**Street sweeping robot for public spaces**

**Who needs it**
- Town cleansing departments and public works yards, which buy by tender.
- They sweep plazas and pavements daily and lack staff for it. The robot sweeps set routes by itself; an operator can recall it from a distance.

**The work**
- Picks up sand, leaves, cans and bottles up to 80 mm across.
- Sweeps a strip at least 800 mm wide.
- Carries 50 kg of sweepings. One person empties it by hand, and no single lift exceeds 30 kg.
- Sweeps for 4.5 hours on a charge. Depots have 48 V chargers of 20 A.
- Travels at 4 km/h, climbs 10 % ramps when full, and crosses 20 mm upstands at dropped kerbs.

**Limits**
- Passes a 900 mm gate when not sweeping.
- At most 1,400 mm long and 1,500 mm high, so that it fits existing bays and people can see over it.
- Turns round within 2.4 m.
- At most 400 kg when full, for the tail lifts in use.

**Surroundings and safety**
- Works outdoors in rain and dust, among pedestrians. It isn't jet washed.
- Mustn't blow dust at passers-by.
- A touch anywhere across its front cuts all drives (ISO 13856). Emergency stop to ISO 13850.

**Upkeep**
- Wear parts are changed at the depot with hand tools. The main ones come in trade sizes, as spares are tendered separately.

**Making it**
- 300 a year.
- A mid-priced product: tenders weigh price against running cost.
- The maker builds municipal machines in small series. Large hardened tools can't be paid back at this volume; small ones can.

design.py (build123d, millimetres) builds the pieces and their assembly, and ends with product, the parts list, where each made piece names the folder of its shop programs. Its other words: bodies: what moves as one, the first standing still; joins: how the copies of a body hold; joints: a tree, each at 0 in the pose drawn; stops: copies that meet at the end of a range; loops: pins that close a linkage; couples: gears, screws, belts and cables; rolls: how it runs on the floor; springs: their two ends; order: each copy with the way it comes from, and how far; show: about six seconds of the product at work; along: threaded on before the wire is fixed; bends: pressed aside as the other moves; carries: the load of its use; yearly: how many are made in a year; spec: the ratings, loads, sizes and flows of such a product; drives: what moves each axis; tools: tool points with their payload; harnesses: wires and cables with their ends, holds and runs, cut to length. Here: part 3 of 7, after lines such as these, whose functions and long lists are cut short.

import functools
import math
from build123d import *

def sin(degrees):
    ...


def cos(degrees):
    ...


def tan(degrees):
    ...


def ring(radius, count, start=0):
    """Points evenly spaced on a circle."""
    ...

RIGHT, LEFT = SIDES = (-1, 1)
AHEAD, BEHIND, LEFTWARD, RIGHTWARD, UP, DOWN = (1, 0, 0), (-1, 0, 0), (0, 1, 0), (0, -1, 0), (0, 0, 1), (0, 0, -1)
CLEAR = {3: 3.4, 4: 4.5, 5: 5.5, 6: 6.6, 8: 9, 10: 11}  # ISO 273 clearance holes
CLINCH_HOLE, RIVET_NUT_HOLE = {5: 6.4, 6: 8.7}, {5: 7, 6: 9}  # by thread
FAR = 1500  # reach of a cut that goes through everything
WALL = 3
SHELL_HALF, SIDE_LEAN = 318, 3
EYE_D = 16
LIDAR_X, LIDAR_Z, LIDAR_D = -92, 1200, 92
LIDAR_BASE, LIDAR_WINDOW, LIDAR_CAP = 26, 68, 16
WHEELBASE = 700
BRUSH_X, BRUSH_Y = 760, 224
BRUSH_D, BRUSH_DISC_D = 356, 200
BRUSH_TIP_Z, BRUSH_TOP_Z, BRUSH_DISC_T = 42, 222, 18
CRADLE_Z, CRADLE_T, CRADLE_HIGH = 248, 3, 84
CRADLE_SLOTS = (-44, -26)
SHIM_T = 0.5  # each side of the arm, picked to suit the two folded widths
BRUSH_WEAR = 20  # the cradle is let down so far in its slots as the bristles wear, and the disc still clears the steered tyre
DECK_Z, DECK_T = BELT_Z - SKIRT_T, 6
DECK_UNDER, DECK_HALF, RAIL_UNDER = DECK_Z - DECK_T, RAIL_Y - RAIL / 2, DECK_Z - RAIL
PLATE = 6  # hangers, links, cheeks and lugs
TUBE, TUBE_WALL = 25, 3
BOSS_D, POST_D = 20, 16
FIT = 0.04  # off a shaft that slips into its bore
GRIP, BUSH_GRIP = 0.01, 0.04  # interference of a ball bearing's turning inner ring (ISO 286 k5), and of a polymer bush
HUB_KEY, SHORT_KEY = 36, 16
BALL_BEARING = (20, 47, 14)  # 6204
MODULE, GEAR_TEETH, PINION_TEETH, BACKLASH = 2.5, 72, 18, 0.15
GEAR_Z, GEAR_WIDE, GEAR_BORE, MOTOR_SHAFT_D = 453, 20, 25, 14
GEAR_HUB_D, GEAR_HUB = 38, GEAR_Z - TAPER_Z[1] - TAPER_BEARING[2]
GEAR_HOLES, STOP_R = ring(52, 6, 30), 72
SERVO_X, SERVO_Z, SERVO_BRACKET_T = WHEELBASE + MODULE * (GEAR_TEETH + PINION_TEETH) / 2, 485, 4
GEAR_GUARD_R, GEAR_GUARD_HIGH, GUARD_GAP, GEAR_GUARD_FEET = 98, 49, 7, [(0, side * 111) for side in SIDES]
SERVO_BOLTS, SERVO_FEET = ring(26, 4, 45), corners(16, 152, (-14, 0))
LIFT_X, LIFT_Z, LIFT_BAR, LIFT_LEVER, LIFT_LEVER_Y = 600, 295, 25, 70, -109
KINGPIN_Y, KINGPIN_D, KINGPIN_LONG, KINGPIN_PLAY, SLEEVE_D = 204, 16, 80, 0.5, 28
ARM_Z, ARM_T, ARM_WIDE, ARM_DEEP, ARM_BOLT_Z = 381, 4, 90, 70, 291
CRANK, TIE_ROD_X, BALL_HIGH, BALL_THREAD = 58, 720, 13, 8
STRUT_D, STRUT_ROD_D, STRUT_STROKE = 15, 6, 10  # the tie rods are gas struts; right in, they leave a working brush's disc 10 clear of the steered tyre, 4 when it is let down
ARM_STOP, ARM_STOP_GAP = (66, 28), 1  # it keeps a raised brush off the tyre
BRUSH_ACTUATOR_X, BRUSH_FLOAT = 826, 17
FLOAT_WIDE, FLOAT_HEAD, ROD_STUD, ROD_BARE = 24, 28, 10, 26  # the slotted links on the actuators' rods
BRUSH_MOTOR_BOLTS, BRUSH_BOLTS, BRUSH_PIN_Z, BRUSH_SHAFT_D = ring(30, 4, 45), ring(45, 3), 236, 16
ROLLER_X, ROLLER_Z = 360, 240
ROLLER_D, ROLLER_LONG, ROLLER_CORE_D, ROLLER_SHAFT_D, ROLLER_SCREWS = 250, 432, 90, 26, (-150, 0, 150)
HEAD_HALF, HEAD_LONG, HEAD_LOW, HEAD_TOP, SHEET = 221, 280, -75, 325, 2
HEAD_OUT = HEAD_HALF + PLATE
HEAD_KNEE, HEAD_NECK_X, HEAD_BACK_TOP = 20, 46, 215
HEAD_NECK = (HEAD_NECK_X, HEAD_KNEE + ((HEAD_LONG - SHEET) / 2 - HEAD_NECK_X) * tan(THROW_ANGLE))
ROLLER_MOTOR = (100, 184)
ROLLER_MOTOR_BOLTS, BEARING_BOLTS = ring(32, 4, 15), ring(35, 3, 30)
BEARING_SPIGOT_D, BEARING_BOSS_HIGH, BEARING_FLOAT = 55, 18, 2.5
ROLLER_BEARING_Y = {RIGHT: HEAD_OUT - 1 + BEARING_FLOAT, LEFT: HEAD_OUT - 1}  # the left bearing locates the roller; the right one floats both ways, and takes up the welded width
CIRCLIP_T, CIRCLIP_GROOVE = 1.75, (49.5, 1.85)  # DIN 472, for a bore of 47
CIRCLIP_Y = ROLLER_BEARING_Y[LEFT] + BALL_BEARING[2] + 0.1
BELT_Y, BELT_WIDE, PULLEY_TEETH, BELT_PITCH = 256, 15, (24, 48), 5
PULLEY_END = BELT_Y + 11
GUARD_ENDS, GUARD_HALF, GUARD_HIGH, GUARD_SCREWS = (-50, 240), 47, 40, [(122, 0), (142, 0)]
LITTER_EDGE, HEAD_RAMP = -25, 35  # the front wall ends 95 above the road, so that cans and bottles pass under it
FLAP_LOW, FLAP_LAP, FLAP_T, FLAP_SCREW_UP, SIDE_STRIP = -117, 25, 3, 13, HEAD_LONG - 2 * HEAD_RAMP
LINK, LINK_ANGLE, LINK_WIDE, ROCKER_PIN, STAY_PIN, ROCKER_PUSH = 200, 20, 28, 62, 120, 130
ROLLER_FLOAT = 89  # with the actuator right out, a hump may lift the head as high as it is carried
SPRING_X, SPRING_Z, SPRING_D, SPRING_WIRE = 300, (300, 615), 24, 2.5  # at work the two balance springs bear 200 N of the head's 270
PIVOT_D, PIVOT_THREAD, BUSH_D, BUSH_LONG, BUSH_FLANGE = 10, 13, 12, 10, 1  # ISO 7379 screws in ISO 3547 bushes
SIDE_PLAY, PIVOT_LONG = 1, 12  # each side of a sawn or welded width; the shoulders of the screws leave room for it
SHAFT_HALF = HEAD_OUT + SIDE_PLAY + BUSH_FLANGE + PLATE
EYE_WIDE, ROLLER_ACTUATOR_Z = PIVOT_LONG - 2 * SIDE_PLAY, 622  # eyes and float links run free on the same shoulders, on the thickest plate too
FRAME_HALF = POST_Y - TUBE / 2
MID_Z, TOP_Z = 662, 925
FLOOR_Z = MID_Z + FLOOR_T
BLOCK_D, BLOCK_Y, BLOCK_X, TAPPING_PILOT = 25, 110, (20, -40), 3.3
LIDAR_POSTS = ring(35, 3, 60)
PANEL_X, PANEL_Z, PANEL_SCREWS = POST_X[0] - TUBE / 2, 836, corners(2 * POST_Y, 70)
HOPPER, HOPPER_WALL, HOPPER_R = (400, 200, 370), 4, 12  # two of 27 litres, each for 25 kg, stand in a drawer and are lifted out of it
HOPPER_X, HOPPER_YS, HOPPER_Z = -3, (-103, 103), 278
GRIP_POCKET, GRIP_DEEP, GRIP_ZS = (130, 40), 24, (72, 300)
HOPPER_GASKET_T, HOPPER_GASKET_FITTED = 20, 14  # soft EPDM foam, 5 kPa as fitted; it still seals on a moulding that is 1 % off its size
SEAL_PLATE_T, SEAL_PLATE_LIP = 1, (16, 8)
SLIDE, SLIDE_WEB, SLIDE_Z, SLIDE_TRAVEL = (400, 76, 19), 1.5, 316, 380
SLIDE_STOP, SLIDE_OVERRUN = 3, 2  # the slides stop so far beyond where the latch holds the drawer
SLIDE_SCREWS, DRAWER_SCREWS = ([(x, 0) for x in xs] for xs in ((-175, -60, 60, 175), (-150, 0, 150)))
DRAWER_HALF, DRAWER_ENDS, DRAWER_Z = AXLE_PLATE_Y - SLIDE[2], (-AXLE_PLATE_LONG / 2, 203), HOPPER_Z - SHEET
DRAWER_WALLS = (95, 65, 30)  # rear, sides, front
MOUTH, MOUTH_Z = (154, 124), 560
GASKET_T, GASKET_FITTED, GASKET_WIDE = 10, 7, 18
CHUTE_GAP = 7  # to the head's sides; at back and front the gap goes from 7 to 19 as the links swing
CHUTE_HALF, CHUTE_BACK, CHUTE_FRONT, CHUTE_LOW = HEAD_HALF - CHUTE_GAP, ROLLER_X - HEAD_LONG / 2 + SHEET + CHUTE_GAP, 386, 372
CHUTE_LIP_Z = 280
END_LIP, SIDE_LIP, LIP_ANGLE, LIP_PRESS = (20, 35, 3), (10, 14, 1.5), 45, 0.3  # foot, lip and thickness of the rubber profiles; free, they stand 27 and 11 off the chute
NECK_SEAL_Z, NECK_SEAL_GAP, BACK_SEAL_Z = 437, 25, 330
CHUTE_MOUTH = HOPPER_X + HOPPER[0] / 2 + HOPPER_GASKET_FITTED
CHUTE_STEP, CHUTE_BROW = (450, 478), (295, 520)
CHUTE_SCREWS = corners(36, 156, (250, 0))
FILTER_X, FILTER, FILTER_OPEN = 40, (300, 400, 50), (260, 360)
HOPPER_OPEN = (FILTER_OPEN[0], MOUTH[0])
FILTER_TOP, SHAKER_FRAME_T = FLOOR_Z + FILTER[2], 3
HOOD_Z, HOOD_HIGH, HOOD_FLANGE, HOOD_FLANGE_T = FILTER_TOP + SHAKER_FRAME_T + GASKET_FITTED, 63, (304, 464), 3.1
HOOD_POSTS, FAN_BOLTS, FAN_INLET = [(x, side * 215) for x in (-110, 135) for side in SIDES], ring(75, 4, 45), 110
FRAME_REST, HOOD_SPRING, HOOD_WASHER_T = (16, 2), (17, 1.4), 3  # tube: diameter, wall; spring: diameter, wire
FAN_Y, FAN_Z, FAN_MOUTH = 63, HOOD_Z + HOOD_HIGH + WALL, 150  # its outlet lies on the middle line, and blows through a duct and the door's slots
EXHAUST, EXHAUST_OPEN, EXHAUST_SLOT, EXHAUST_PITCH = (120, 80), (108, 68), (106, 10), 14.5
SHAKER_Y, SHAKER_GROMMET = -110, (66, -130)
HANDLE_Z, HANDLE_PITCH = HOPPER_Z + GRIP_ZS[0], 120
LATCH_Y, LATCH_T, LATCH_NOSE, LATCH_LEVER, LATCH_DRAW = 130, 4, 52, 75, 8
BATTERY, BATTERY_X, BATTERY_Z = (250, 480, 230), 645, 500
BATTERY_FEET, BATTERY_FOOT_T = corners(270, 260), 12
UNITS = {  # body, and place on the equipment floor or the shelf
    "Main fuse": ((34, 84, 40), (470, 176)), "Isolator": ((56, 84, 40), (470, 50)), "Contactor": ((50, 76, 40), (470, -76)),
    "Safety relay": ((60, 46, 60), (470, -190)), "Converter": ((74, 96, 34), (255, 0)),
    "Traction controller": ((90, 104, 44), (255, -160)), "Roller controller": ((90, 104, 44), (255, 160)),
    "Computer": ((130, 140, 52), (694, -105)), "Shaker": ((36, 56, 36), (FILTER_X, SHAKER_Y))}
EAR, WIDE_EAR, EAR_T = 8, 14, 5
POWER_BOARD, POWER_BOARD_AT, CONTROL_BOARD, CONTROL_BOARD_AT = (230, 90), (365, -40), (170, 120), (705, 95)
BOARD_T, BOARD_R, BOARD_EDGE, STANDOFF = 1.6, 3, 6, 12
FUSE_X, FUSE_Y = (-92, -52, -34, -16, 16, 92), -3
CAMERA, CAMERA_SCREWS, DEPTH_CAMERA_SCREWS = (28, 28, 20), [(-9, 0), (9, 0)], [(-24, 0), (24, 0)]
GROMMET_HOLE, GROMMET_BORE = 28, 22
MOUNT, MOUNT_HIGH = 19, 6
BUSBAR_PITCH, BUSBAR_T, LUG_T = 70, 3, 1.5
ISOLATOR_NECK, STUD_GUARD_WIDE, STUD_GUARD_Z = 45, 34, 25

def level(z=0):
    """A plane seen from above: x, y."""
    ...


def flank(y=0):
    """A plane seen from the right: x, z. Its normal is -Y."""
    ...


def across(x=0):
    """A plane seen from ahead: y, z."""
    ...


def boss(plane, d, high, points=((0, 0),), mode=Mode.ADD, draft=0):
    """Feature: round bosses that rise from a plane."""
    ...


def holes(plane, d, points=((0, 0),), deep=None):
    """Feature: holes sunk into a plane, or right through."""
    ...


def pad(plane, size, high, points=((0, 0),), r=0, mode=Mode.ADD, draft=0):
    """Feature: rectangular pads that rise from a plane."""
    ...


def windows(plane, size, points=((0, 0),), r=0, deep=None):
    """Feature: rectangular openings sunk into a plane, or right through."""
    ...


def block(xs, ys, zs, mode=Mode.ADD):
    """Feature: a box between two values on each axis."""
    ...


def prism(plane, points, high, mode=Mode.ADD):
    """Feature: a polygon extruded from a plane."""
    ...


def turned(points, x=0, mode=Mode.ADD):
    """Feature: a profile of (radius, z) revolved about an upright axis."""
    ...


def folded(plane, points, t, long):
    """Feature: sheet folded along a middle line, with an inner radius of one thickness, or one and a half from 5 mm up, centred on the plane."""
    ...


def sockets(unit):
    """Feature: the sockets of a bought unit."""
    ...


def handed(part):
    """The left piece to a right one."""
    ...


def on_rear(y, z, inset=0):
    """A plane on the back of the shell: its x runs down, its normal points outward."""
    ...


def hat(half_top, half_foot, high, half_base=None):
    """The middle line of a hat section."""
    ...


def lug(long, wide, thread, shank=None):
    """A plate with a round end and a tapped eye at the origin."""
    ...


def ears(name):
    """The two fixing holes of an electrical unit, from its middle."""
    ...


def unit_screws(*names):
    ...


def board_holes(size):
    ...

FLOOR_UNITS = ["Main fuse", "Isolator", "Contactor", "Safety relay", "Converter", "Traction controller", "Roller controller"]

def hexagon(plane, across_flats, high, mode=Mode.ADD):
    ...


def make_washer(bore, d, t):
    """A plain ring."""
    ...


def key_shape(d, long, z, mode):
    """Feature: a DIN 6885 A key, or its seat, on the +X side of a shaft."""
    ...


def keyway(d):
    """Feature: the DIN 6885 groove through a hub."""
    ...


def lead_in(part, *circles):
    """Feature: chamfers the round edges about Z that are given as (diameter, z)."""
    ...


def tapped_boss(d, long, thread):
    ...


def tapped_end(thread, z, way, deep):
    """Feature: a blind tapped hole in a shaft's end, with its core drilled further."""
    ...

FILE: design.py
def spur_teeth(teeth, wide):
    """Feature: a spur gear with 20 degree involute teeth, one on +X."""
    pitch = MODULE * teeth / 2
    base, root, tip = pitch * cos(20), pitch - 1.25 * MODULE, pitch + MODULE

    def half_angle(r):
        pressure = math.acos(min(base / r, 1))
        return math.degrees((math.pi * MODULE / 2 - BACKLASH) / (2 * pitch) + tan(20) - math.radians(20) - math.tan(pressure) + pressure)

    radii = [max(base, root) + (tip - max(base, root)) * k / 4 for k in range(5)]
    with BuildSketch() as gear:
        with BuildLine():
            for middle in (360 * k / teeth for k in range(teeth)):
                rise, fall = ([ring(r, 1, middle + way * half_angle(r))[0] for r in (root, *radii)] for way in SIDES)
                for points in (rise, fall):
                    Spline(*points[1:])
                    if root < base:
                        Line(*points[:2])
                RadiusArc(rise[-1], fall[-1], -tip)
                RadiusArc(fall[0], ring(root, 1, middle + 360 / teeth - half_angle(root))[0], -root)
        make_face()
    extrude(gear.sketch, amount=wide, dir=UP)


def make_steering_gear():
    with BuildPart() as gear:
        spur_teeth(GEAR_TEETH, GEAR_WIDE)
        boss(level(), GEAR_HUB_D, -GEAR_HUB)
        holes(level(), GEAR_BORE)
        lead_in(gear, (GEAR_BORE, -GEAR_HUB), (GEAR_BORE, GEAR_WIDE))
        keyway(GEAR_BORE)
        holes(level(), 24, GEAR_HOLES)
        holes(level(), 10, [(-STOP_R, 0)])
    return gear.part


def make_steering_pinion():
    with BuildPart() as pinion:
        spur_teeth(PINION_TEETH, GEAR_WIDE + 2)
        holes(level(), MOTOR_SHAFT_D)
        lead_in(pinion, (MOTOR_SHAFT_D, 0), (MOTOR_SHAFT_D, GEAR_WIDE + 2))
        keyway(MOTOR_SHAFT_D)
    return pinion.part


def make_gear_guard():
    """An octagonal lid over the steering gear, open only towards the servo bracket."""
    wall, top = GEAR_GUARD_R - SHEET / 2, GEAR_GUARD_HIGH - SHEET / 2
    flat, front = wall - 3 * SHEET, SERVO_X - WHEELBASE - 34
    with BuildPart() as guard:
        with BuildSketch(level(top)):
            RegularPolygon(flat, 8, major_radius=False, rotation=22.5)
        extrude(amount=SHEET / 2, both=True)
        block((front, FAR), (-FAR, FAR), (0, FAR), Mode.SUBTRACT)
        for angle in range(45, 360, 45):
            foot = [(wall, SHEET / 2), (wall + 24, SHEET / 2)] if angle in (90, 270) else [(wall, GUARD_GAP)]
            shift = {45: -14, 315: 14}.get(angle, 0)
            folded(flank().rotated((0, 0, angle)).offset(shift), [(flat, top), (wall, top), *foot], SHEET, 74 - 2 * abs(shift))
        holes(level(), 44)
        holes(level(), CLEAR[6], GEAR_GUARD_FEET)
    return guard.part


def make_servo_bracket():
    """Its front lip keeps fingers from the pinion."""
    top, long = SERVO_Z - DECK_Z - SERVO_BRACKET_T / 2, 64
    with BuildPart() as bracket:
        folded(across(), [(y, z + SERVO_BRACKET_T / 2) for y, z in hat(54, 90, top - SERVO_BRACKET_T / 2)], SERVO_BRACKET_T, long)
        folded(flank(), [(long / 2, top), (long / 2 + 7, top), (long / 2 + 7, GUARD_GAP)], SERVO_BRACKET_T, 92)
        holes(level(), 36.3)
        holes(level(), CLEAR[5], SERVO_BOLTS)
        holes(level(), CLEAR[6] + 1, SERVO_FEET)  # room to set the backlash
    return bracket.part


def motor_face(pilot, bolts, thread):
    """Feature: a gearmotor's pilot, tapped holes and shaft bore. The case stands on z = 0 and the shaft points down."""
    boss(level(), pilot, -3)
    boss(level(), thread, 10, bolts, Mode.SUBTRACT)
    boss(level(-3), 20.1, 33, mode=Mode.SUBTRACT)


def motor_shaft(shoulder, long):
    """A keyed gearmotor shaft with an M5 hole in its end."""
    with BuildPart() as shaft:
        boss(level(29.9), 20, -29.9 - shoulder)
        boss(level(-shoulder), MOTOR_SHAFT_D - 0.02, -long)
        key_shape(MOTOR_SHAFT_D, SHORT_KEY, -shoulder - long / 2, Mode.SUBTRACT)
        boss(level(-shoulder - long), 5, 12, mode=Mode.SUBTRACT)
    return shaft.part


def make_steering_servo():
    with BuildPart() as case:
        boss(level(), 62, 70)
        pad(level(70), (60, 60), 100, r=8)
        pad(level(170), (60, 76), 44, [(0, 8)], r=5)
        motor_face(36, SERVO_BOLTS, 5)
        sockets("Steering servo")
    return case.part


def make_steering_servo_shaft():
    return motor_shaft(SERVO_Z - GEAR_Z - GEAR_WIDE - 1, GEAR_WIDE + 1)


# ---------------------------------------------------------------- Side brushes

def make_lift_bar():
    with BuildPart() as bar:
        pad(level(-SHAFT_HALF), (LIFT_BAR, LIFT_BAR), 2 * SHAFT_HALF)
        holes(flank(), 12, [(0, side * KINGPIN_Y) for side in SIDES])
        for side in SIDES:
            tapped_end(8, side * SHAFT_HALF, -side, PIVOT_THREAD + 3)
    return bar.part


def make_lift_lever():
    return lug(LIFT_LEVER - LIFT_BAR / 2, 24, 8)


def make_arm_stop():
    """Welded on the lift bar, inboard of an arm"""
    with BuildPart() as plate:
        pad(flank(PLATE / 2), ARM_STOP, PLATE, [(ARM_STOP[0] / 2 - 10, ARM_STOP[1] / 2)], r=2)
    return plate.part


SLEEVE_LONG = KINGPIN_LONG - KINGPIN_PLAY - 2 * BUSH_FLANGE


def make_arm_sleeve():
    with BuildPart() as sleeve:
        boss(level(), SLEEVE_D, SLEEVE_LONG)
        holes(level(), KINGPIN_D + 2)
    return sleeve.part


@functools.cache
def make_right_brush_arm():
    """A channel from the kingpin to the cradle"""
    reach, middle = BRUSH_X - LIFT_X, KINGPIN_Y - BRUSH_Y
    half, ends = (ARM_WIDE - ARM_T) / 2, (-21, reach + CRADLE_SLOTS[1] + 10)
    with BuildPart() as arm:
        folded(across(sum(ends) / 2), [(middle - half, -ARM_DEEP), (middle - half, -ARM_T / 2), (middle + half, -ARM_T / 2), (middle + half, -ARM_DEEP)], ARM_T, ends[1] - ends[0])
        windows(level(), (80, 20), [(-5, middle + side * (half + 3.9)) for side in SIDES])
        prism(level(), [(ends[0], middle), (ends[0] + 12, middle - half), (ends[0], middle - half)], -ARM_T, Mode.SUBTRACT)  # clears the cross member when swung out
        boss(level(), 24, -ARM_T, [(0, -CRANK)])
        holes(level(), SLEEVE_D + 0.2)
        holes(level(), CLINCH_HOLE[6], [(0, -CRANK)])
    return arm.part


def make_left_brush_arm():
    return handed(make_right_brush_arm())


def make_arm_tab():
    """Welded from the inside under a wall of the arm; it carries the cradle's nuts"""
    with BuildPart() as tab:
        block((CRADLE_SLOTS[0] - 12, CRADLE_SLOTS[1] + 10), (-ARM_T / 2, ARM_T / 2), (-11, ARM_Z - ARM_DEEP - ARM_BOLT_Z))
        holes(flank(), CLINCH_HOLE[6], [(x, 0) for x in CRADLE_SLOTS])
    return tab.part


def make_cradle_shim():
    """Pushed in from behind, between tab and cradle"""
    with BuildPart() as shim:
        pad(flank(SHIM_T / 2), (50, 22), SHIM_T, [(CRADLE_SLOTS[1] - 15, 0)], r=3)
        holes(flank(), CLEAR[8], [(x, 0) for x in CRADLE_SLOTS])
    return shim.part


def make_brush_cradle():
    half, slot_ends = (ARM_WIDE + CRADLE_T) / 2 + SHIM_T, (14, ARM_BOLT_Z - CRADLE_Z + BRUSH_WEAR + 4)
    with BuildPart() as cradle:
        folded(across(-8), [(-half, CRADLE_HIGH), (-half, CRADLE_T / 2), (half, CRADLE_T / 2), (half, CRADLE_HIGH)], CRADLE_T, 104)
        prism(flank(ARM_WIDE), [(44, 12), (44, CRADLE_HIGH), (6, CRADLE_HIGH)], 2 * ARM_WIDE, Mode.SUBTRACT)
        with BuildSketch(flank()):
            with Locations(*[(x, sum(slot_ends) / 2) for x in CRADLE_SLOTS]):
                SlotOverall(slot_ends[1] - slot_ends[0], CLEAR[6], rotation=90)
        extrude(amount=ARM_WIDE, both=True, mode=Mode.SUBTRACT)
        holes(level(), 36.3)
        holes(level(), CLEAR[5], BRUSH_MOTOR_BOLTS)
    return cradle.part


def make_brush_motor():
    with BuildPart() as case:
        turned([(0, 0), (39, 0), (39, 48), (37, 50), (37, 118), (34, 122), (0, 122)])
        motor_face(36, BRUSH_MOTOR_BOLTS, 5)
        pad(level(122), (30, 22), 24, [(6, 0)], r=4)
        sockets("Brush motor")
    return case.part


def make_brush_motor_shaft():
    face = CRADLE_Z + CRADLE_T
    with BuildPart() as shaft:
        boss(level(29.9), 20, -34.9)
        boss(level(), BRUSH_SHAFT_D - FIT, BRUSH_TOP_Z - 5 - face)
        holes(across(), 6, [(0, BRUSH_PIN_Z - face)])
    return shaft.part


def make_brush_hub():
    top = CRADLE_Z - 3 - BRUSH_TOP_Z
    with BuildPart() as hub:
        boss(level(-5), 32, top + 5)
        boss(level(), 108, 6)
        holes(level(), BRUSH_SHAFT_D)
        lead_in(hub, (BRUSH_SHAFT_D, top), (32, top), (32, -5))
        holes(level(), CLEAR[4], BRUSH_BOLTS)
        holes(across(), 6, [(0, BRUSH_PIN_Z - BRUSH_TOP_Z)])
    return hub.part


def make_side_brush():
    """A moulded disc with two rings of tufts, each drawn as a solid cone"""
    r, drop = BRUSH_DISC_D / 2, BRUSH_TOP_Z - BRUSH_TIP_Z - BRUSH_DISC_T + 1
    with BuildPart() as brush:
        turned([(16.2, 0), (r - 26, 0), (r, -10, 5), (r, -BRUSH_DISC_T), (16.2, -BRUSH_DISC_T)])
        for root, tip, count, start in ((r - 5, BRUSH_D / 2 - 7, 64, 0), (r - 16, BRUSH_D / 2 - 28, 56, 3)):
            with PolarLocations(root, count, start):
                with Locations(Plane((0, 0, 4 - BRUSH_DISC_T), z_dir=(tip - root, 0, -drop))):
                    Cone(4.4, 7.6, math.hypot(tip - root, drop), align=(Align.CENTER, Align.CENTER, Align.MIN))
        holes(level(0), TAPPING_PILOT, BRUSH_BOLTS, 12)
    return brush.part


def tie_rod_ends(side):
    """The centres of the balls on the arm and on the chassis."""
    y = side * (KINGPIN_Y + CRANK)
    return Vector(LIFT_X, y, ARM_Z + BALL_HIGH), Vector(TIE_ROD_X, y, RAIL_UNDER + BALL_HIGH)


def make_ball_stud():
    """Ball 10, M6"""
    with BuildPart() as stud:
        Sphere(5)
        boss(level(), 5, -BALL_HIGH)
        hexagon(level(-BALL_HIGH), 10, 3)
        boss(level(-BALL_HIGH), 6, -BALL_THREAD)
    return stud.part


TIE_ROD_SPAN = tie_rod_ends(LEFT)[1] - tie_rod_ends(LEFT)[0]
TIE_ROD_AXIS, STRUT_MOUTH = Plane((0, 0, 0), z_dir=TIE_ROD_SPAN), 20 + STRUT_STROKE


def ball_socket(centre):
    """Feature: a snap-on socket for a ball of 10."""
    with Locations(centre):
        Cylinder(8, 11)
        with Locations((0, 0, 5)):
            Cylinder(7, 5)
        Sphere(5.05, mode=Mode.SUBTRACT)
        with Locations((0, 0, -4)):
            Cone(6.5, 4.3, 4, mode=Mode.SUBTRACT)


def make_tie_rod():
    """A gas strut, fully out. It holds the arm's crank back as the lift bar tips, and so swings the brush out; 60 N on the disc fold the brush in by 10 degrees"""
    with BuildPart() as cylinder:
        boss(TIE_ROD_AXIS.offset(TIE_ROD_SPAN.length), 9, -20)
        boss(TIE_ROD_AXIS.offset(STRUT_MOUTH), STRUT_D, TIE_ROD_SPAN.length - STRUT_MOUTH - 18)
        boss(TIE_ROD_AXIS.offset(STRUT_MOUTH), STRUT_ROD_D + 0.1, 30 + STRUT_STROKE, mode=Mode.SUBTRACT)
        ball_socket(TIE_ROD_SPAN)
    return cylinder.part


def make_tie_rod_piston():
    with BuildPart() as piston:
        boss(TIE_ROD_AXIS, 9, 18)
        boss(TIE_ROD_AXIS, STRUT_ROD_D, STRUT_MOUTH + 30)
        ball_socket((0, 0, 0))
    return piston.part


def make_actuator_case(long):
    """A linear actuator along +X from its rear eye; long is from there to the rod's shoulder as drawn"""
    with BuildPart() as case:
        boss(flank(EYE_WIDE / 2), 22, EYE_WIDE)
        block((0, 15), (-EYE_WIDE / 2, EYE_WIDE / 2), (-11, 11))
        pad(across(15), (37, 76), 38, [(0, 19)], r=12)
        boss(across(53), 35, 78, [(0, 38)])
        boss(across(53), 28, long - 53 - ROD_BARE)
        boss(across(55), 20.1, long, mode=Mode.SUBTRACT)
        holes(flank(), PIVOT_D + 0.06)
        sockets("Actuator")
    return case.part


def make_actuator_rod(long):
    """Its shoulder lies on z = 0, under an M6 stud"""
    with BuildPart() as rod:
        boss(level(), 20, 60 - long)
        boss(level(), 6, ROD_STUD)
    return rod.part


def float_link(travel):
    """Screwed onto an actuator's rod. The actuator only lifts; the road may lift the broom further, by the length of the slot"""
    with BuildPart() as link:
        with BuildSketch(flank(EYE_WIDE / 2)):
            Rectangle(FLOAT_WIDE, FLOAT_HEAD + travel, align=(Align.CENTER, Align.MIN))
            with Locations((0, FLOAT_HEAD + travel)):
                Circle(FLOAT_WIDE / 2)
            with Locations((0, FLOAT_HEAD + travel / 2)):
                SlotOverall(travel + BUSH_D, BUSH_D + 0.4, rotation=90, mode=Mode.SUBTRACT)
        extrude(amount=EYE_WIDE)
        tapped_end(6, 0, 1, ROD_STUD + 2)
    return link.part


def make_brush_float_link():
    return float_link(BRUSH_FLOAT)


def make_roller_float_link():
    return float_link(ROLLER_FLOAT)


# ---------------------------------------------------------------- Roller head

BELT_ANGLE = math.degrees(math.atan2(ROLLER_MOTOR[1], ROLLER_MOTOR[0]))


def flap_screws(long, edge=HEAD_LOW):
    return [(k * (long / 2 - 25), edge + FLAP_SCREW_UP) for k in (-1, 0, 1)]


def make_head_side():
    half, (x, z) = HEAD_LONG / 2, ROLLER_MOTOR
    with BuildPart() as side:
        prism(flank(PLATE / 2), [(-half, HEAD_LOW), (half - HEAD_RAMP, HEAD_LOW, 20), (half, LITTER_EDGE), (half, HEAD_KNEE), (x + 50, z - 40), (x + 50, z + 50, 40),
                                 (HEAD_NECK_X + 6, z + 50, 6), (HEAD_NECK_X + 6, HEAD_TOP), (-half, HEAD_TOP, 6)], PLATE)
        with BuildSketch(flank()):  # the motor slides to tension the belt
            with Locations(ROLLER_MOTOR):
                SlotCenterToCenter(4, 36.3, rotation=BELT_ANGLE)
                with Locations(*ROLLER_MOTOR_BOLTS):
                    SlotCenterToCenter(4, CLEAR[6], rotation=BELT_ANGLE)
        extrude(amount=PLATE, both=True, mode=Mode.SUBTRACT)
        holes(flank(), BEARING_SPIGOT_D + 0.3)
        holes(flank(), 6, BEARING_BOLTS)
        holes(flank(), 8, [(0, ROCKER_PIN), (0, STAY_PIN)])
        holes(flank(), 5, flap_screws(SIDE_STRIP))
        holes(flank(), 6, [(along * cos(BELT_ANGLE), along * sin(BELT_ANGLE)) for along, _ in GUARD_SCREWS])
    return side.part


def make_head_front():
    x = (HEAD_LONG - SHEET) / 2
    with BuildPart() as wall:
        folded(flank(), [(x, LITTER_EDGE), (x, HEAD_KNEE), HEAD_NECK, (HEAD_NECK_X, HEAD_TOP)], SHEET, 2 * HEAD_HALF)
        holes(across(), CLINCH_HOLE[5], flap_screws(2 * HEAD_HALF, LITTER_EDGE))
    return wall.part


def make_head_back():
    with BuildPart() as wall:
        block((0, SHEET), (-HEAD_HALF, HEAD_HALF), (HEAD_LOW, HEAD_BACK_TOP))
        holes(across(), CLINCH_HOLE[5], flap_screws(2 * HEAD_HALF))
    return wall.part


def flap(long, strip, edge=HEAD_LOW, slits=0):
    with BuildPart() as rubber:
        block((-long / 2, long / 2), (FLAP_LOW, edge + FLAP_LAP), (0, FLAP_T))
        holes(level(), CLEAR[5], flap_screws(strip, edge))
        if slits:
            windows(level(), (3, 2 * (edge - FLAP_LOW - 4)), [((k + 1) * long / (slits + 1) - long / 2, FLAP_LOW) for k in range(slits)], r=1)
    return rubber.part


def make_front_flap():
    """Slit, so that litter pushes in under it."""
    return flap(2 * HEAD_HALF, 2 * HEAD_HALF, LITTER_EDGE, 7)


def make_rear_flap():
    return flap(2 * HEAD_HALF, 2 * HEAD_HALF)


def make_side_flap():
    return flap(HEAD_LONG, SIDE_STRIP)


def clamp_strip(long):
    with BuildPart() as strip:
        pad(level(), (long - 10, 20), SHEET, [(0, HEAD_LOW + FLAP_SCREW_UP)], r=3)
        holes(level(), CLEAR[5], flap_screws(long))
    return strip.part


def make_long_clamp_strip():
    return clamp_strip(2 * HEAD_HALF)


def make_short_clamp_strip():
    return clamp_strip(SIDE_STRIP)


def make_bearing_housing(grooved=True):
    """Its spigot runs close round the shaft and keeps string out. Only the left one takes a circlip."""
    top = BEARING_BOSS_HIGH
    deep = HEAD_OUT + top - ROLLER_BEARING_Y[LEFT]
    with BuildPart() as housing:
        boss(level(), BEARING_SPIGOT_D, -PLATE)
        boss(level(), 84, 6)
        boss(level(), 57, top)
        holes(level(), ROLLER_SHAFT_D + 2)
        holes(level(top), 39, deep=deep + 2)
        holes(level(top), BALL_BEARING[1], deep=deep)
        lead_in(housing, (BALL_BEARING[1], top), (BEARING_SPIGOT_D, -PLATE))
        if grooved:
            boss(level(CIRCLIP_Y - HEAD_OUT), *CIRCLIP_GROOVE, mode=Mode.SUBTRACT)
        holes(level(), CLEAR[6], BEARING_BOLTS)
    return housing.part


def make_circlip():
    """DIN 472, as fitted."""
    with BuildPart() as clip:
        boss(level(), CIRCLIP_GROOVE[0], CIRCLIP_T)
        holes(level(), 43, [(1.1, 0)])
        boss(level(), 6, CIRCLIP_T, [(20, side * 7.5) for side in SIDES])
        holes(level(), 2.5, [(20, side * 7.5) for side in SIDES])
        windows(level(), (20, 10), [(20, 0)])
    return clip.part

def make_pulley_spacer():
    """The shaft's screw clamps pulley, spacer and the left bearing against the shoulder."""
    long = 2 * BELT_Y - PULLEY_END - ROLLER_BEARING_Y[LEFT] - BALL_BEARING[2]
    with BuildPart() as spacer:
        boss(level(), ROLLER_SHAFT_D, long)
        holes(level(), BALL_BEARING[0] + 0.2)
        lead_in(spacer, (ROLLER_SHAFT_D, long), (BALL_BEARING[0] + 0.2, long))
    return spacer.part


def make_roller_shaft():
    ends = (0.5 - ROLLER_BEARING_Y[RIGHT] - BALL_BEARING[2], PULLEY_END - 0.5)
    with BuildPart() as shaft:
        boss(level(ends[0]), BALL_BEARING[0] + GRIP, ends[1] - ends[0])
        boss(level(-ROLLER_BEARING_Y[RIGHT]), ROLLER_SHAFT_D, sum(ROLLER_BEARING_Y.values()))
        for z, way in zip(ends, (1, -1)):
            lead_in(shaft, (BALL_BEARING[0], z))
            tapped_end(8, z, way, 16)
        key_shape(BALL_BEARING[0], SHORT_KEY, BELT_Y, Mode.SUBTRACT)
        holes(flank(), 6, [(0, z) for z in ROLLER_SCREWS])
    return shaft.part


def make_roller_half():
    """Half of the split roller brush, with five rows of tufts, each drawn as a solid cone"""
    core, pitch = ROLLER_CORE_D / 2, 25
    tufts = [Plane((0, 0, k * pitch), UP, (cos(angle), sin(angle), 0)).offset(core - 3) for angle in range(18, 180, 36) for k in range(-8, 9)
             if angle != 90 or k * pitch not in ROLLER_SCREWS]
    with BuildPart() as half:
        boss(level(-ROLLER_LONG / 2), ROLLER_CORE_D, ROLLER_LONG)
        holes(level(), ROLLER_SHAFT_D)
        block((-FAR, FAR), (-FAR, 0.3), (-FAR, FAR), Mode.SUBTRACT)
        with Locations(*tufts):
            Cone(4, 11, ROLLER_D / 2 - core + 2.5, align=(Align.CENTER, Align.CENTER, Align.MIN))
        holes(flank(), CLEAR[6], [(0, z) for z in ROLLER_SCREWS])
        boss(flank(core), 12, core - 28, [(0, z) for z in ROLLER_SCREWS], Mode.SUBTRACT)
    return half.part


def make_roller_motor():
    with BuildPart() as case:
        turned([(0, 0), (40, 0), (40, 70), (38, 72), (38, 80), (40, 82), (40, 226), (36, 232), (0, 232)])
        motor_face(36, ROLLER_MOTOR_BOLTS, 6)
        sockets("Roller motor")
    return case.part


def make_roller_motor_shaft():
    return motor_shaft(2 * BELT_Y - PULLEY_END - HEAD_HALF, 2 * (PULLEY_END - BELT_Y) - 1)


def pulley_r(teeth):
    return teeth * BELT_PITCH / (2 * math.pi) - 0.57  # ISO 13050 H5M


def make_pulley(teeth, bore):
    """Its teeth and those of the belt are left off"""
    r, half, end = pulley_r(teeth), BELT_WIDE / 2 + 0.5, PULLEY_END - BELT_Y
    side = [(r, half), (r + 4, half), (r + 4, half + 1.5), (13, half + 1.5), (13, end), ((bore + FIT) / 2, end)]
    with BuildPart() as pulley:
        turned([*side, *((u, -v) for u, v in side[::-1])])
        keyway(bore)
    return pulley.part


def make_belt_guard():
    """A tray over the belt, with holes for the shafts' screws."""
    def channel(start, end):
        return [(start, -20), (start, SHEET / 2), (end, SHEET / 2), (end, -20)]

    with BuildPart() as guard:
        folded(across(sum(GUARD_ENDS) / 2), channel(-GUARD_HALF, GUARD_HALF), SHEET, GUARD_ENDS[1] - GUARD_ENDS[0] - 4 * SHEET)
        folded(flank(), channel(*GUARD_ENDS), SHEET, 2 * GUARD_HALF - 4 * SHEET)
        holes(level(), 32, [(0, 0), (math.hypot(*ROLLER_MOTOR), 0)])
        holes(level(), CLEAR[6], GUARD_SCREWS)
    return guard.part


def make_belt():
    span, (small, large) = math.hypot(*ROLLER_MOTOR), map(pulley_r, PULLEY_TEETH)
    angle = math.degrees(math.acos((large - small) / span))
    with BuildPart() as belt:
        with BuildSketch():
            for grow, mode in ((2.2, Mode.ADD), (0, Mode.SUBTRACT)):
                big, little = ([(x + (r + grow) * cos(a), (r + grow) * sin(a)) for a in (angle, middle, -angle)] for x, r, middle in ((0, large, 180), (span, small, 0)))
                with BuildLine():
                    ThreePointArc(*big)
                    ThreePointArc(*little)
                    Line(big[0], little[0])
                    Line(big[2], little[2])
                make_face(mode=mode)
        extrude(amount=BELT_WIDE / 2, both=True)
    return belt.part


def link(root_hole, root_wide):
    """A flat link from its pivot at the origin back to a bush."""
    with BuildPart() as bar:
        with BuildSketch(flank(PLATE / 2)):
            with Locations((-LINK / 2, 0)):
                SlotCenterToCenter(LINK, LINK_WIDE)
            Circle(root_wide / 2)
        extrude(amount=PLATE)
        holes(flank(), root_hole)
        holes(flank(), BUSH_D, [(-LINK, 0)])
    return bar.part


def make_rocker():
    return link(BOSS_D + 0.2, 36)


def make_stay():
    return link(BUSH_D, LINK_WIDE)


def make_rocker_shaft():
    with BuildPart() as shaft:
        boss(level(-SHAFT_HALF), BOSS_D, 2 * SHAFT_HALF)
        for side in SIDES:
            tapped_end(8, side * SHAFT_HALF, -side, PIVOT_THREAD + 3)
    return shaft.part


def make_rocker_boss():
    return tapped_boss(POST_D, FRAME_HALF - SHAFT_HALF, 8)


SPRING_Y = FRAME_HALF + PIVOT_LONG / 2


def make_spring_boss():
    return tapped_boss(POST_D, FRAME_HALF - HEAD_OUT, 8)


def make_spring_lug():
    return lug(MID_Z - 8 - SPRING_Z[1], 24, 8)


def make_balance_spring():
    """Each eye hangs on the shoulder of a screw, the lower one at the origin. The coils are drawn as a tube"""
    span, eye = SPRING_Z[1] - SPRING_Z[0], (SPRING_D - SPRING_WIRE) / 2
    inset = eye - (SPRING_WIRE + PIVOT_D) / 2
    with BuildPart() as spring:
        boss(level(inset + 8), SPRING_D, span - 2 * (inset + 8))
        boss(level(inset + 8 + SPRING_WIRE), SPRING_D - 2 * SPRING_WIRE, span - 2 * (inset + 8 + SPRING_WIRE), mode=Mode.SUBTRACT)
        holes(level(), PIVOT_D)
        with Locations(flank()), Locations((0, inset), (0, span - inset)):
            Torus(eye, SPRING_WIRE / 2)
    return spring.part


# ---------------------------------------------------------------- Chute, hopper and filter

CHUTE_BACK_LINE = [(CHUTE_BACK, CHUTE_LIP_Z), (CHUTE_BACK, CHUTE_STEP[0]), (CHUTE_MOUTH, CHUTE_STEP[1]), (CHUTE_MOUTH, MID_Z)]


def make_chute_back():
    with BuildPart() as wall:
        folded(flank(), [(x + SHEET / 2, z) for x, z in CHUTE_BACK_LINE], SHEET, 2 * (CHUTE_HALF - SHEET))
        windows(across(), MOUTH, [(y, MOUTH_Z) for y in HOPPER_YS], r=10)
    return wall.part


def make_chute_hood():
    top, front = MID_Z - SHEET / 2, CHUTE_FRONT - SHEET / 2
    with BuildPart() as hood:
        folded(flank(), [(CHUTE_MOUTH + SHEET, top), (CHUTE_BROW[0], top), (front, CHUTE_BROW[1]), (front, CHUTE_LOW)], SHEET, 2 * (CHUTE_HALF - SHEET))
        holes(level(), CLINCH_HOLE[5], CHUTE_SCREWS)
        holes(level(), CLEAR[10], [(x, y) for x, y in unit_screws(*FLOOR_UNITS) if x < CHUTE_BROW[0] and abs(y) < CHUTE_HALF])  # for the floor's nuts; the floor shuts them
    return hood.part


def make_chute_side():
    """Its lower edge follows the raised roller, down to the foot of the back wall."""
    with BuildPart() as side:
        prism(flank(SHEET / 2), [*CHUTE_BACK_LINE, (CHUTE_BROW[0] + 1, MID_Z), (CHUTE_FRONT, CHUTE_BROW[1] + 1), (CHUTE_FRONT, CHUTE_LIP_Z)], SHEET)
        holes(flank(), 2 * (CHUTE_LOW - ROLLER_Z), [(ROLLER_X, ROLLER_Z)])
    return side.part


def lip_section(plane, size, gap):
    """A rubber profile: its foot lies on the plane's y axis, and its lip hangs outward from the origin, as a wall so far off bends it."""
    foot, long, t = size
    angle = math.degrees(math.asin((gap + LIP_PRESS - t) / long))
    with BuildSketch(plane) as section:
        with BuildLine():
            FilletPolyline((t / 2, foot), (t / 2, 0), (t / 2 + long * sin(angle), -long * cos(angle)), radius=3 * t)
        trace(line_width=t)
    return section.sketch


def end_seal(gap):
    """Right across the head, from side to side. Fully bent, such a lip presses with 7 N; all four drag the head by 10 N, of the 75 N that lay it on the road."""
    with BuildPart() as seal:
        extrude(lip_section(flank(), END_LIP, gap), amount=HEAD_HALF, both=True)
    return seal.part


def make_neck_seal():
    """Drawn at the widest gap, just under the raised head's neck. It never leaves the front wall."""
    return end_seal(NECK_SEAL_GAP)


def make_chute_back_seal():
    """Drawn as the raised head bends it. It springs out to 27, and so follows the head's back wall, which goes 19 away at most."""
    return end_seal(CHUTE_GAP)


@functools.cache
def make_right_chute_seal():
    """Aslant on the chute's side, from the neck seal down to the back seal."""
    start, end = Vector(CHUTE_FRONT, -CHUTE_HALF, NECK_SEAL_Z), Vector(CHUTE_BACK, -CHUTE_HALF, BACK_SEAL_Z)
    with BuildPart() as seal:
        extrude(lip_section(Plane(start, RIGHTWARD, end - start), SIDE_LIP, CHUTE_GAP), amount=HEAD_LONG, both=True)
        block((CHUTE_BACK, CHUTE_FRONT), (-FAR, 0), (ROLLER_Z, FAR), Mode.INTERSECT)
    return seal.part


def make_left_chute_seal():
    return handed(make_right_chute_seal())


def gasket(opening, t, ys=(0,)):
    with BuildPart() as foam:
        pad(level(), (opening[0] + 2 * GASKET_WIDE, opening[1] + 2 * (ys[-1] + GASKET_WIDE)), t, r=16)
        windows(level(), opening, [(0, y) for y in ys], r=10)
    return foam.part


def make_mouth_gasket():
    return gasket(MOUTH[::-1], HOPPER_GASKET_T, HOPPER_YS)


def make_hopper_gasket():
    """Foam strips between the floor and the seal plate, drawn as the hoppers squeeze them"""
    return gasket(HOPPER_OPEN, HOPPER_GASKET_FITTED - SEAL_PLATE_T + LIP_PRESS, HOPPER_YS)


def make_hopper_seal_plate():
    """It hangs under the gasket and rides on the hoppers' rims, so that no foam rubs or sinks into their openings. The hoppers lift it by its turned-up edge."""
    half, middle = HOPPER_OPEN[0] / 2 + GASKET_WIDE, SEAL_PLATE_T / 2
    with BuildPart() as plate:
        folded(flank(), [(-half - SEAL_PLATE_LIP[0], middle + SEAL_PLATE_LIP[1]), (-half, middle), (half, middle)], SEAL_PLATE_T, HOPPER_OPEN[1] + 2 * (HOPPER_YS[1] + GASKET_WIDE))
        windows(level(), HOPPER_OPEN, [(0, y) for y in HOPPER_YS], r=40)
    return plate.part


def make_filter_gasket():
    return gasket(FILTER_OPEN, GASKET_T)


def hopper_body(inset=0):
    """A box with stiffening grooves in its sides, and two grips in its back: the upper one and the mouth to carry it, the lower one to tip it."""
    half, top, deep = HOPPER[1] / 2 - inset, HOPPER[2] - inset, 8
    groove = [(-26, 0, 20 - inset), (-9, deep, 15 + inset), (9, deep, 15 + inset), (26, 0, 20 - inset)]
    shift = inset * math.tan(math.atan2(deep, 17) / 2)
    groove = [(u + math.copysign(shift, u), v, r) for u, v, r in groove]
    left = [(half, inset, HOPPER_R + 1 - inset), *((half - v, z + u, r) for z in (125, 245) for u, v, r in groove), (half, top, HOPPER_R + 1 - inset)]
    back = across(inset - HOPPER[0] / 2)
    with BuildPart() as body:
        prism(back, [*left, *((-y, *more) for y, *more in left[::-1])], HOPPER[0] - 2 * inset)
        fillet(body.faces().filter_by(Axis.X).edges(), HOPPER_R - inset)
        pad(back, [size + 2 * inset * (1 - tan(3)) for size in GRIP_POCKET], GRIP_DEEP, [(0, z) for z in GRIP_ZS], 15 + inset * (1 - tan(3)), Mode.SUBTRACT, 3)
        fillet(body.faces().filter_by(Axis.X).group_by(Axis.X)[1].edges(), 6 + inset)
        fillet([edge for wire in body.faces().filter_by(Axis.X).sort_by(Axis.X)[0].inner_wires() for edge in wire.edges()], 8 - inset)
    return body.part


def make_hopper():
    with BuildPart() as hopper:
        add(hopper_body())
        add(hopper_body(HOPPER_WALL), mode=Mode.SUBTRACT)
        windows(level(HOPPER[2]), HOPPER_OPEN, [(FILTER_X - HOPPER_X, 0)], 10, HOPPER_WALL)
        windows(across(HOPPER[0] / 2), MOUTH, [(0, MOUTH_Z - HOPPER_Z)], 10, HOPPER_WALL)
    return hopper.part


def make_hopper_drawer():
    (rear, front), half, floor = (DRAWER_ENDS[0] + SHEET / 2, DRAWER_ENDS[1] - SHEET / 2), DRAWER_HALF - SHEET / 2, SHEET / 2
    with BuildPart() as drawer:
        folded(across((rear + front) / 2), [(-half, DRAWER_WALLS[1]), (-half, floor), (half, floor), (half, DRAWER_WALLS[1])], SHEET, front - rear - 4 * SHEET)
        folded(flank(), [(rear, DRAWER_WALLS[0]), (rear, floor), (front, floor), (front, DRAWER_WALLS[2])], SHEET, 2 * half - 4 * SHEET)
        holes(flank(), CLEAR[5], [(x, SLIDE_Z - DRAWER_Z) for x, _ in DRAWER_SCREWS])
        holes(across(), CLEAR[6], [(side * HANDLE_PITCH / 2, HANDLE_Z - DRAWER_Z) for side in SIDES])
    return drawer.part


def make_slide_rail():
    """The fixed member of a telescopic slide, shut at its front end. Balls, middle member and the outer stop are left off"""
    with BuildPart() as rail:
        pad(level(), SLIDE[:2], SLIDE[2] - 1)
        pad(level(SLIDE_WEB), (SLIDE[0], SLIDE[1] - 13), SLIDE[2], [(-SLIDE_STOP, 0)], mode=Mode.SUBTRACT)
        pad(level(4.9), (SLIDE[0], SLIDE[1] - 4.8), 5.2, [(-SLIDE_STOP, 0)], mode=Mode.SUBTRACT)
        holes(level(), CLEAR[5], SLIDE_SCREWS)
    return rail.part


def make_slide_runner():
    short = SLIDE_STOP + SLIDE_OVERRUN
    with BuildPart() as runner:
        pad(level(5), (SLIDE[0] - short, SLIDE[1] - 5), 5, [(-short / 2, 0)])
        pad(level(5), (SLIDE[0] - short, SLIDE[1] - 21), SLIDE[2] - 5, [(-short / 2, 0)])
        holes(level(), 5, DRAWER_SCREWS)
        holes(level(), 12, SLIDE_SCREWS)  # the rail's screws go in through these
    return runner.part


def make_hopper_handle():
    half = HANDLE_PITCH / 2
    with BuildPart() as handle:
        prism(flank(10), [(-half - 10, 0), (-half - 10, 38, 16), (half + 10, 38, 16), (half + 10, 0), (half - 10, 0), (half - 10, 28, 8), (10 - half, 28, 8), (10 - half, 0)], 20)
        boss(level(), 6, 12, [(side * half, 0) for side in SIDES], Mode.SUBTRACT)
    return handle.part


def make_hopper_latch():
    """A quarter turn of its lever wedges the drawer home by the bent wing, against 100 N of gaskets; the flat nose then holds it."""
    half, bend, relief, wing_low = 12, -11, -17, 22
    with BuildPart() as latch:
        prism(across(), [(-half, -LATCH_LEVER, 10), (half, -LATCH_LEVER, 10), (half, half, 10), (relief, half, 3), (relief, LATCH_NOSE), (-3 * half, LATCH_NOSE, 8),
                         (-3 * half, 0, 20), (-half, -3 * half, 20)], LATCH_T)
        folded(level((wing_low + LATCH_NOSE) / 2), [(LATCH_T / 2, relief), (LATCH_T / 2, bend), (LATCH_T / 2 - LATCH_DRAW, half)], LATCH_T, LATCH_NOSE - wing_low)
        holes(across(), 6.2)
    return latch.part


def make_panel_filter():
    """Its soft rim, which seals on the floor and under the shaker frame, is drawn as squeezed"""
    with BuildPart() as panel:
        pad(level(), FILTER[:2], FILTER[2], r=8)
        pleats = [(0, (k - 11.5) * 15) for k in range(24)]
        windows(level(FILTER[2]), (FILTER_OPEN[0], 5), pleats, deep=FILTER[2] - 3)
        windows(level(FILTER[2] - 3), (FILTER_OPEN[0], 5), [(0, y + 7.5) for _, y in pleats[:-1]], deep=FILTER[2])
        pad(level(FILTER[2] / 2), (40, 80), 3, [(-FILTER[0] / 2 - 10, 0)], r=8)  # pull tab
    return panel.part


def make_shaker_frame():
    bar = 44
    with BuildPart() as frame:
        pad(level(), HOOD_FLANGE, SHAKER_FRAME_T, r=10)
        windows(level(), ((FILTER_OPEN[0] - bar) / 2, FILTER_OPEN[1]), [(k * (FILTER_OPEN[0] + bar) / 4, 0) for k in SIDES], r=10)
        holes(level(), 13, HOOD_POSTS)
        holes(level(), 5, [(0, SHAKER_Y + y) for _, y in ears("Shaker")])
    return frame.part


def hood_form(grow=0):
    """The inside of the filter hood, or its outside: a flange, and a raised part with 6 degrees of draft."""
    with BuildPart() as form:
        with BuildSketch():
            RectangleRounded(FILTER_OPEN[0] + 2 * grow - 12, FILTER_OPEN[1] + 2 * grow - 12, 30 + grow)
        extrude(amount=HOOD_HIGH + grow, taper=6)
        fillet(form.faces().sort_by(Axis.Z)[-1].edges(), 10 + grow)
        pad(level(grow), [size + 8 * (WALL - grow) for size in HOOD_FLANGE], -grow - WALL)
        fillet(form.faces().filter_by(Axis.Z).sort_by(Axis.Z)[1].inner_wires()[0].edges(), 7 - grow)
    return form.part


def make_filter_hood():
    with BuildPart() as hood:
        add(hood_form(WALL))
        add(hood_form(), mode=Mode.SUBTRACT)
        holes(level(), FAN_INLET, [(0, FAN_Y)])
        holes(level(), GROMMET_HOLE, [SHAKER_GROMMET])
        holes(level(), CLEAR[5], [(x, FAN_Y + y) for x, y in FAN_BOLTS])
        holes(level(), CLEAR[6] + 1, HOOD_POSTS)
    return hood.part


# The filter is changed through the door. Hood and shaker frame stay in: they tip about the front screws, where two rests bear the frame.
# Ten turns of the two rear knobs let the springs lift them by 8 at the back, and the filter is drawn out under the service panel.
KNOB_LONG, HOOD_POST_LONG = 20, HOOD_Z - FLOOR_Z  # the posts set how far the hood's gasket is squeezed


def make_frame_rest():
    """It stands 1 under the shaker frame while a filter is in."""
    return make_washer(FRAME_REST[0] - 2 * FRAME_REST[1], FRAME_REST[0], FILTER[2] - 1)


def make_hood_spring():
    """As fitted, it presses with 31 N. The coils are drawn as a tube"""
    return make_washer(HOOD_SPRING[0] - 2 * HOOD_SPRING[1], HOOD_SPRING[0], FILTER[2])


def make_star_knob():
    """DIN 6336, 32 with an M6 stud."""
    with BuildPart() as knob:
        turned([(0, -KNOB_LONG), (3, -KNOB_LONG), (3, 0), (7, 0), (7, 10), (16, 11), (16, 20), (0, 20)])
        holes(level(), 9, ring(18, 7))
    return knob.part


def make_fan_housing():
    with BuildPart() as scroll:
        boss(level(), 216, 84)
        block((0, -FAN_MOUTH), (45 - FAN_Y, -45 - FAN_Y), (0, 84))
        pad(across(-FAN_MOUTH), [size + 2 * GASKET_WIDE for size in EXHAUST_OPEN], 3, [(-FAN_Y, PANEL_Z - FAN_Z)], r=6)
        boss(level(84), 92, 44)
        boss(level(8), 208, 73, mode=Mode.SUBTRACT)
        block((0, -FAN_MOUTH), (42 - FAN_Y, -41 - FAN_Y), (8, 81), Mode.SUBTRACT)
        pad(level(8), (3, 2), 73, [(1.5 - FAN_MOUTH, -y) for y in range(30, 100, 9)])  # finger guard
        boss(level(), FAN_INLET, 8, mode=Mode.SUBTRACT)
        boss(level(), 5, 8, FAN_BOLTS, Mode.SUBTRACT)
        boss(level(81), 12.1, 35, mode=Mode.SUBTRACT)
        block((30, 48), (-14, 14), (84, 120))
        sockets("Fan housing")
    return scroll.part


def make_fan_impeller():
    with BuildPart() as impeller:
        boss(level(74), 176, 3)
        boss(level(74), 12, 41.9)
        with Locations((0, 0, 44)):
            with PolarLocations(68, 9):
                Box(44, 2, 60, rotation=(0, 0, 45))
    return impeller.part


def make_exhaust_duct():
    """A length of EN 10219 tube, cut to the lean of the door."""
    with BuildPart() as duct:
        pad(across(FILTER_X - FAN_MOUTH - GASKET_FITTED), EXHAUST, -FAN_MOUTH, [(0, PANEL_Z)], 1.5 * TUBE_WALL)
        windows(across(), [size - 2 * TUBE_WALL for size in EXHAUST], [(0, PANEL_Z)], TUBE_WALL / 2)
        split(bisect_by=on_rear(0, PANEL_Z, WALL + GASKET_FITTED), keep=Keep.BOTTOM)
    return duct.part


def make_exhaust_gasket():
    return gasket(EXHAUST_OPEN, GASKET_T)


# ---------------------------------------------------------------- Electrics and sensors

BATTERY_STUDS = {"plus": (-90, 205), "minus": (-90, -80)}
STUD_PITCH = 56


def make_battery():
    with BuildPart() as battery:
        pad(level(), BATTERY[:2], BATTERY[2], r=10)
        fillet(battery.faces().sort_by(Axis.Z)[-1].edges(), 4)
        boss(level(BATTERY[2]), 22, 8, BATTERY_STUDS.values())
        boss(level(BATTERY[2]), 8, 22, BATTERY_STUDS.values())
        pad(level(BATTERY[2]), (40, 120), 6, [(-90, 30)], r=4)
        pad(level(), (BATTERY_FEET[-1][0] * 2 + 18, 40), BATTERY_FOOT_T, [(0, y) for _, y in BATTERY_FEET[:2]], r=4)
        holes(level(), CLEAR[6] + 0.4, BATTERY_FEET)
        for side in SIDES:  # grips
            pad(flank(side * BATTERY[1] / 2), (130, 35), side * 25, [(0, BATTERY[2] - 45)], 12, Mode.SUBTRACT)
        sockets("Battery")
    return battery.part


def make_unit(name, studs=False, fins=False, knob=False):
    """A bought electrical unit with two fixing ears"""
    long, wide, high = UNITS[name][0]
    with BuildPart() as unit:
        pad(level(), (long, wide), high, r=4)
        pad(level(), (min(long, 40) - 10, 2 * (ears(name)[1][1] + EAR)), EAR_T, r=4)
        holes(level(), CLEAR[5], ears(name))
        if studs:
            for d, rise in ((16, 4), (8, 18)):
                boss(level(high), d, rise, [(0, side * STUD_PITCH / 2) for side in SIDES])
        if fins:
            windows(level(), (10, 4), [(side * long / 2, y) for side in SIDES for y in range(-32, 33, 8)])
        if knob:
            boss(level(high), 26, ISOLATOR_NECK)
            pad(level(high + ISOLATOR_NECK), (44, 10), 16, r=4)
        sockets(name)
    return unit.part


def make_busbar():
    with BuildPart() as bar:
        pad(level(), (20, BUSBAR_PITCH + 20), BUSBAR_T, r=4)
        holes(level(), CLEAR[8], [(0, side * BUSBAR_PITCH / 2) for side in SIDES])
    return bar.part


def make_terminal_cap():
    """Pushed over a terminal's nut"""
    with BuildPart() as cap:
        turned([(6, 0), (11, 0), (11, 16, 4), (0, 16), (0, 13.5), (6, 13.5)])
        hexagon(level(), 12.6, 7, Mode.SUBTRACT)
    return cap.part


def make_terminal_boot():
    """The same with a hood over the cable's lug"""
    with BuildPart() as boot:
        add(make_terminal_cap())
        prism(across(8), [(-8, 0), (8, 0), (8, 13, 5), (-8, 13, 5)], 9)
        block((7.6, FAR), (-6, 6), (0, 10), Mode.SUBTRACT)
    return boot.part


def make_stud_guard():
    """It keeps fingers and spanners off the power board's studs"""
    with BuildPart() as guard:
        pad(level(), (POWER_BOARD[0], STUD_GUARD_WIDE), SHEET, [(0, (STUD_GUARD_WIDE - POWER_BOARD[1]) / 2)], BOARD_R)
        holes(level(), CLEAR[3], board_holes(POWER_BOARD)[::2])
    return guard.part


def make_tie_mount():
    with BuildPart() as mount:
        pad(level(), (MOUNT, MOUNT), 2, r=2)
        pad(level(), (11, 8), MOUNT_HIGH, r=1)
        block((-2.8, 2.8), (-MOUNT, MOUNT), (2, 4), Mode.SUBTRACT)
    return mount.part


def bare_board(size):
    with BuildPart() as board:
        pad(level(), size, BOARD_T, r=BOARD_R)
        holes(level(), 3.2, board_holes(size))
    return board.part


def make_power_board():
    """Fused 48 V outlets and the CAN backbone"""
    with BuildPart() as board:
        add(bare_board(POWER_BOARD))
        holes(level(), 2.4, [(x, FUSE_Y) for x in FUSE_X])  # pegs of the fuse holders
    return board.part


def make_control_board():
    """Body controller: lift actuators, lamps, shaker, stop circuit monitor"""
    return bare_board(CONTROL_BOARD)


def make_lidar_base():
    with BuildPart() as base:
        boss(level(), LIDAR_D, LIDAR_BASE)
        boss(level(), 5, 10, LIDAR_POSTS, Mode.SUBTRACT)
        sockets("Lidar base")
    return base.part


def make_lidar_window():
    with BuildPart() as window:
        boss(level(), LIDAR_D - 2, LIDAR_WINDOW)
    return window.part


def make_lidar_cap():
    with BuildPart() as cap:
        turned([(0, 0), (LIDAR_D / 2, 0), (LIDAR_D / 2, LIDAR_CAP, 6), (0, LIDAR_CAP)])
    return cap.part


def make_stop_button():
    with BuildPart() as button:
        turned([(0, -44), (10, -44), (10, -16), (11, -16), (11, 0), (14, 0), (14, 5), (9, 5), (9, 14), (15, 14), (15, 26, 6), (0, 26)])
        sockets("Emergency stop button")
    return button.part


def make_key_switch():
    with BuildPart() as switch:
        turned([(0, -36), (10, -36), (10, -16), (11, -16), (11, 0), (14, 0), (14, 5), (9, 5), (9, 8), (0, 8)])
        pad(level(8), (2, 20), 24)
        sockets("Key switch")
    return switch.part


def make_reset_button():
    with BuildPart() as button:
        turned([(0, -36), (10, -36), (10, -16), (11, -16), (11, 0), (14, 0), (14, 9), (11, 9), (11, 7), (0, 7)])
        sockets("Reset button")
    return button.part


def make_satellite_antenna():
    with BuildPart() as puck:
        boss(level(), 62, -18)
        sockets("Satellite antenna")
    return puck.part


def make_camera():
    with BuildPart() as camera:
        pad(level(), CAMERA[:2], CAMERA[2], r=3)
        boss(level(CAMERA[2]), 14, 9)
        boss(level(), 3, 7, CAMERA_SCREWS, Mode.SUBTRACT)
        sockets("Front camera")
    return camera.part


def make_side_camera():
    """A flush-fitting barrel camera with a wedge collar for the leaning wall."""
    with BuildPart() as camera:
        boss(level(-26), 26, 30)
        split(bisect_by=Plane((0, 0, 0), z_dir=(0, sin(SIDE_LEAN), cos(SIDE_LEAN))), keep=Keep.BOTTOM)
        boss(level(-2), EYE_D - 0.3, WALL + 2.5)
        sockets("Side camera")
    return camera.part
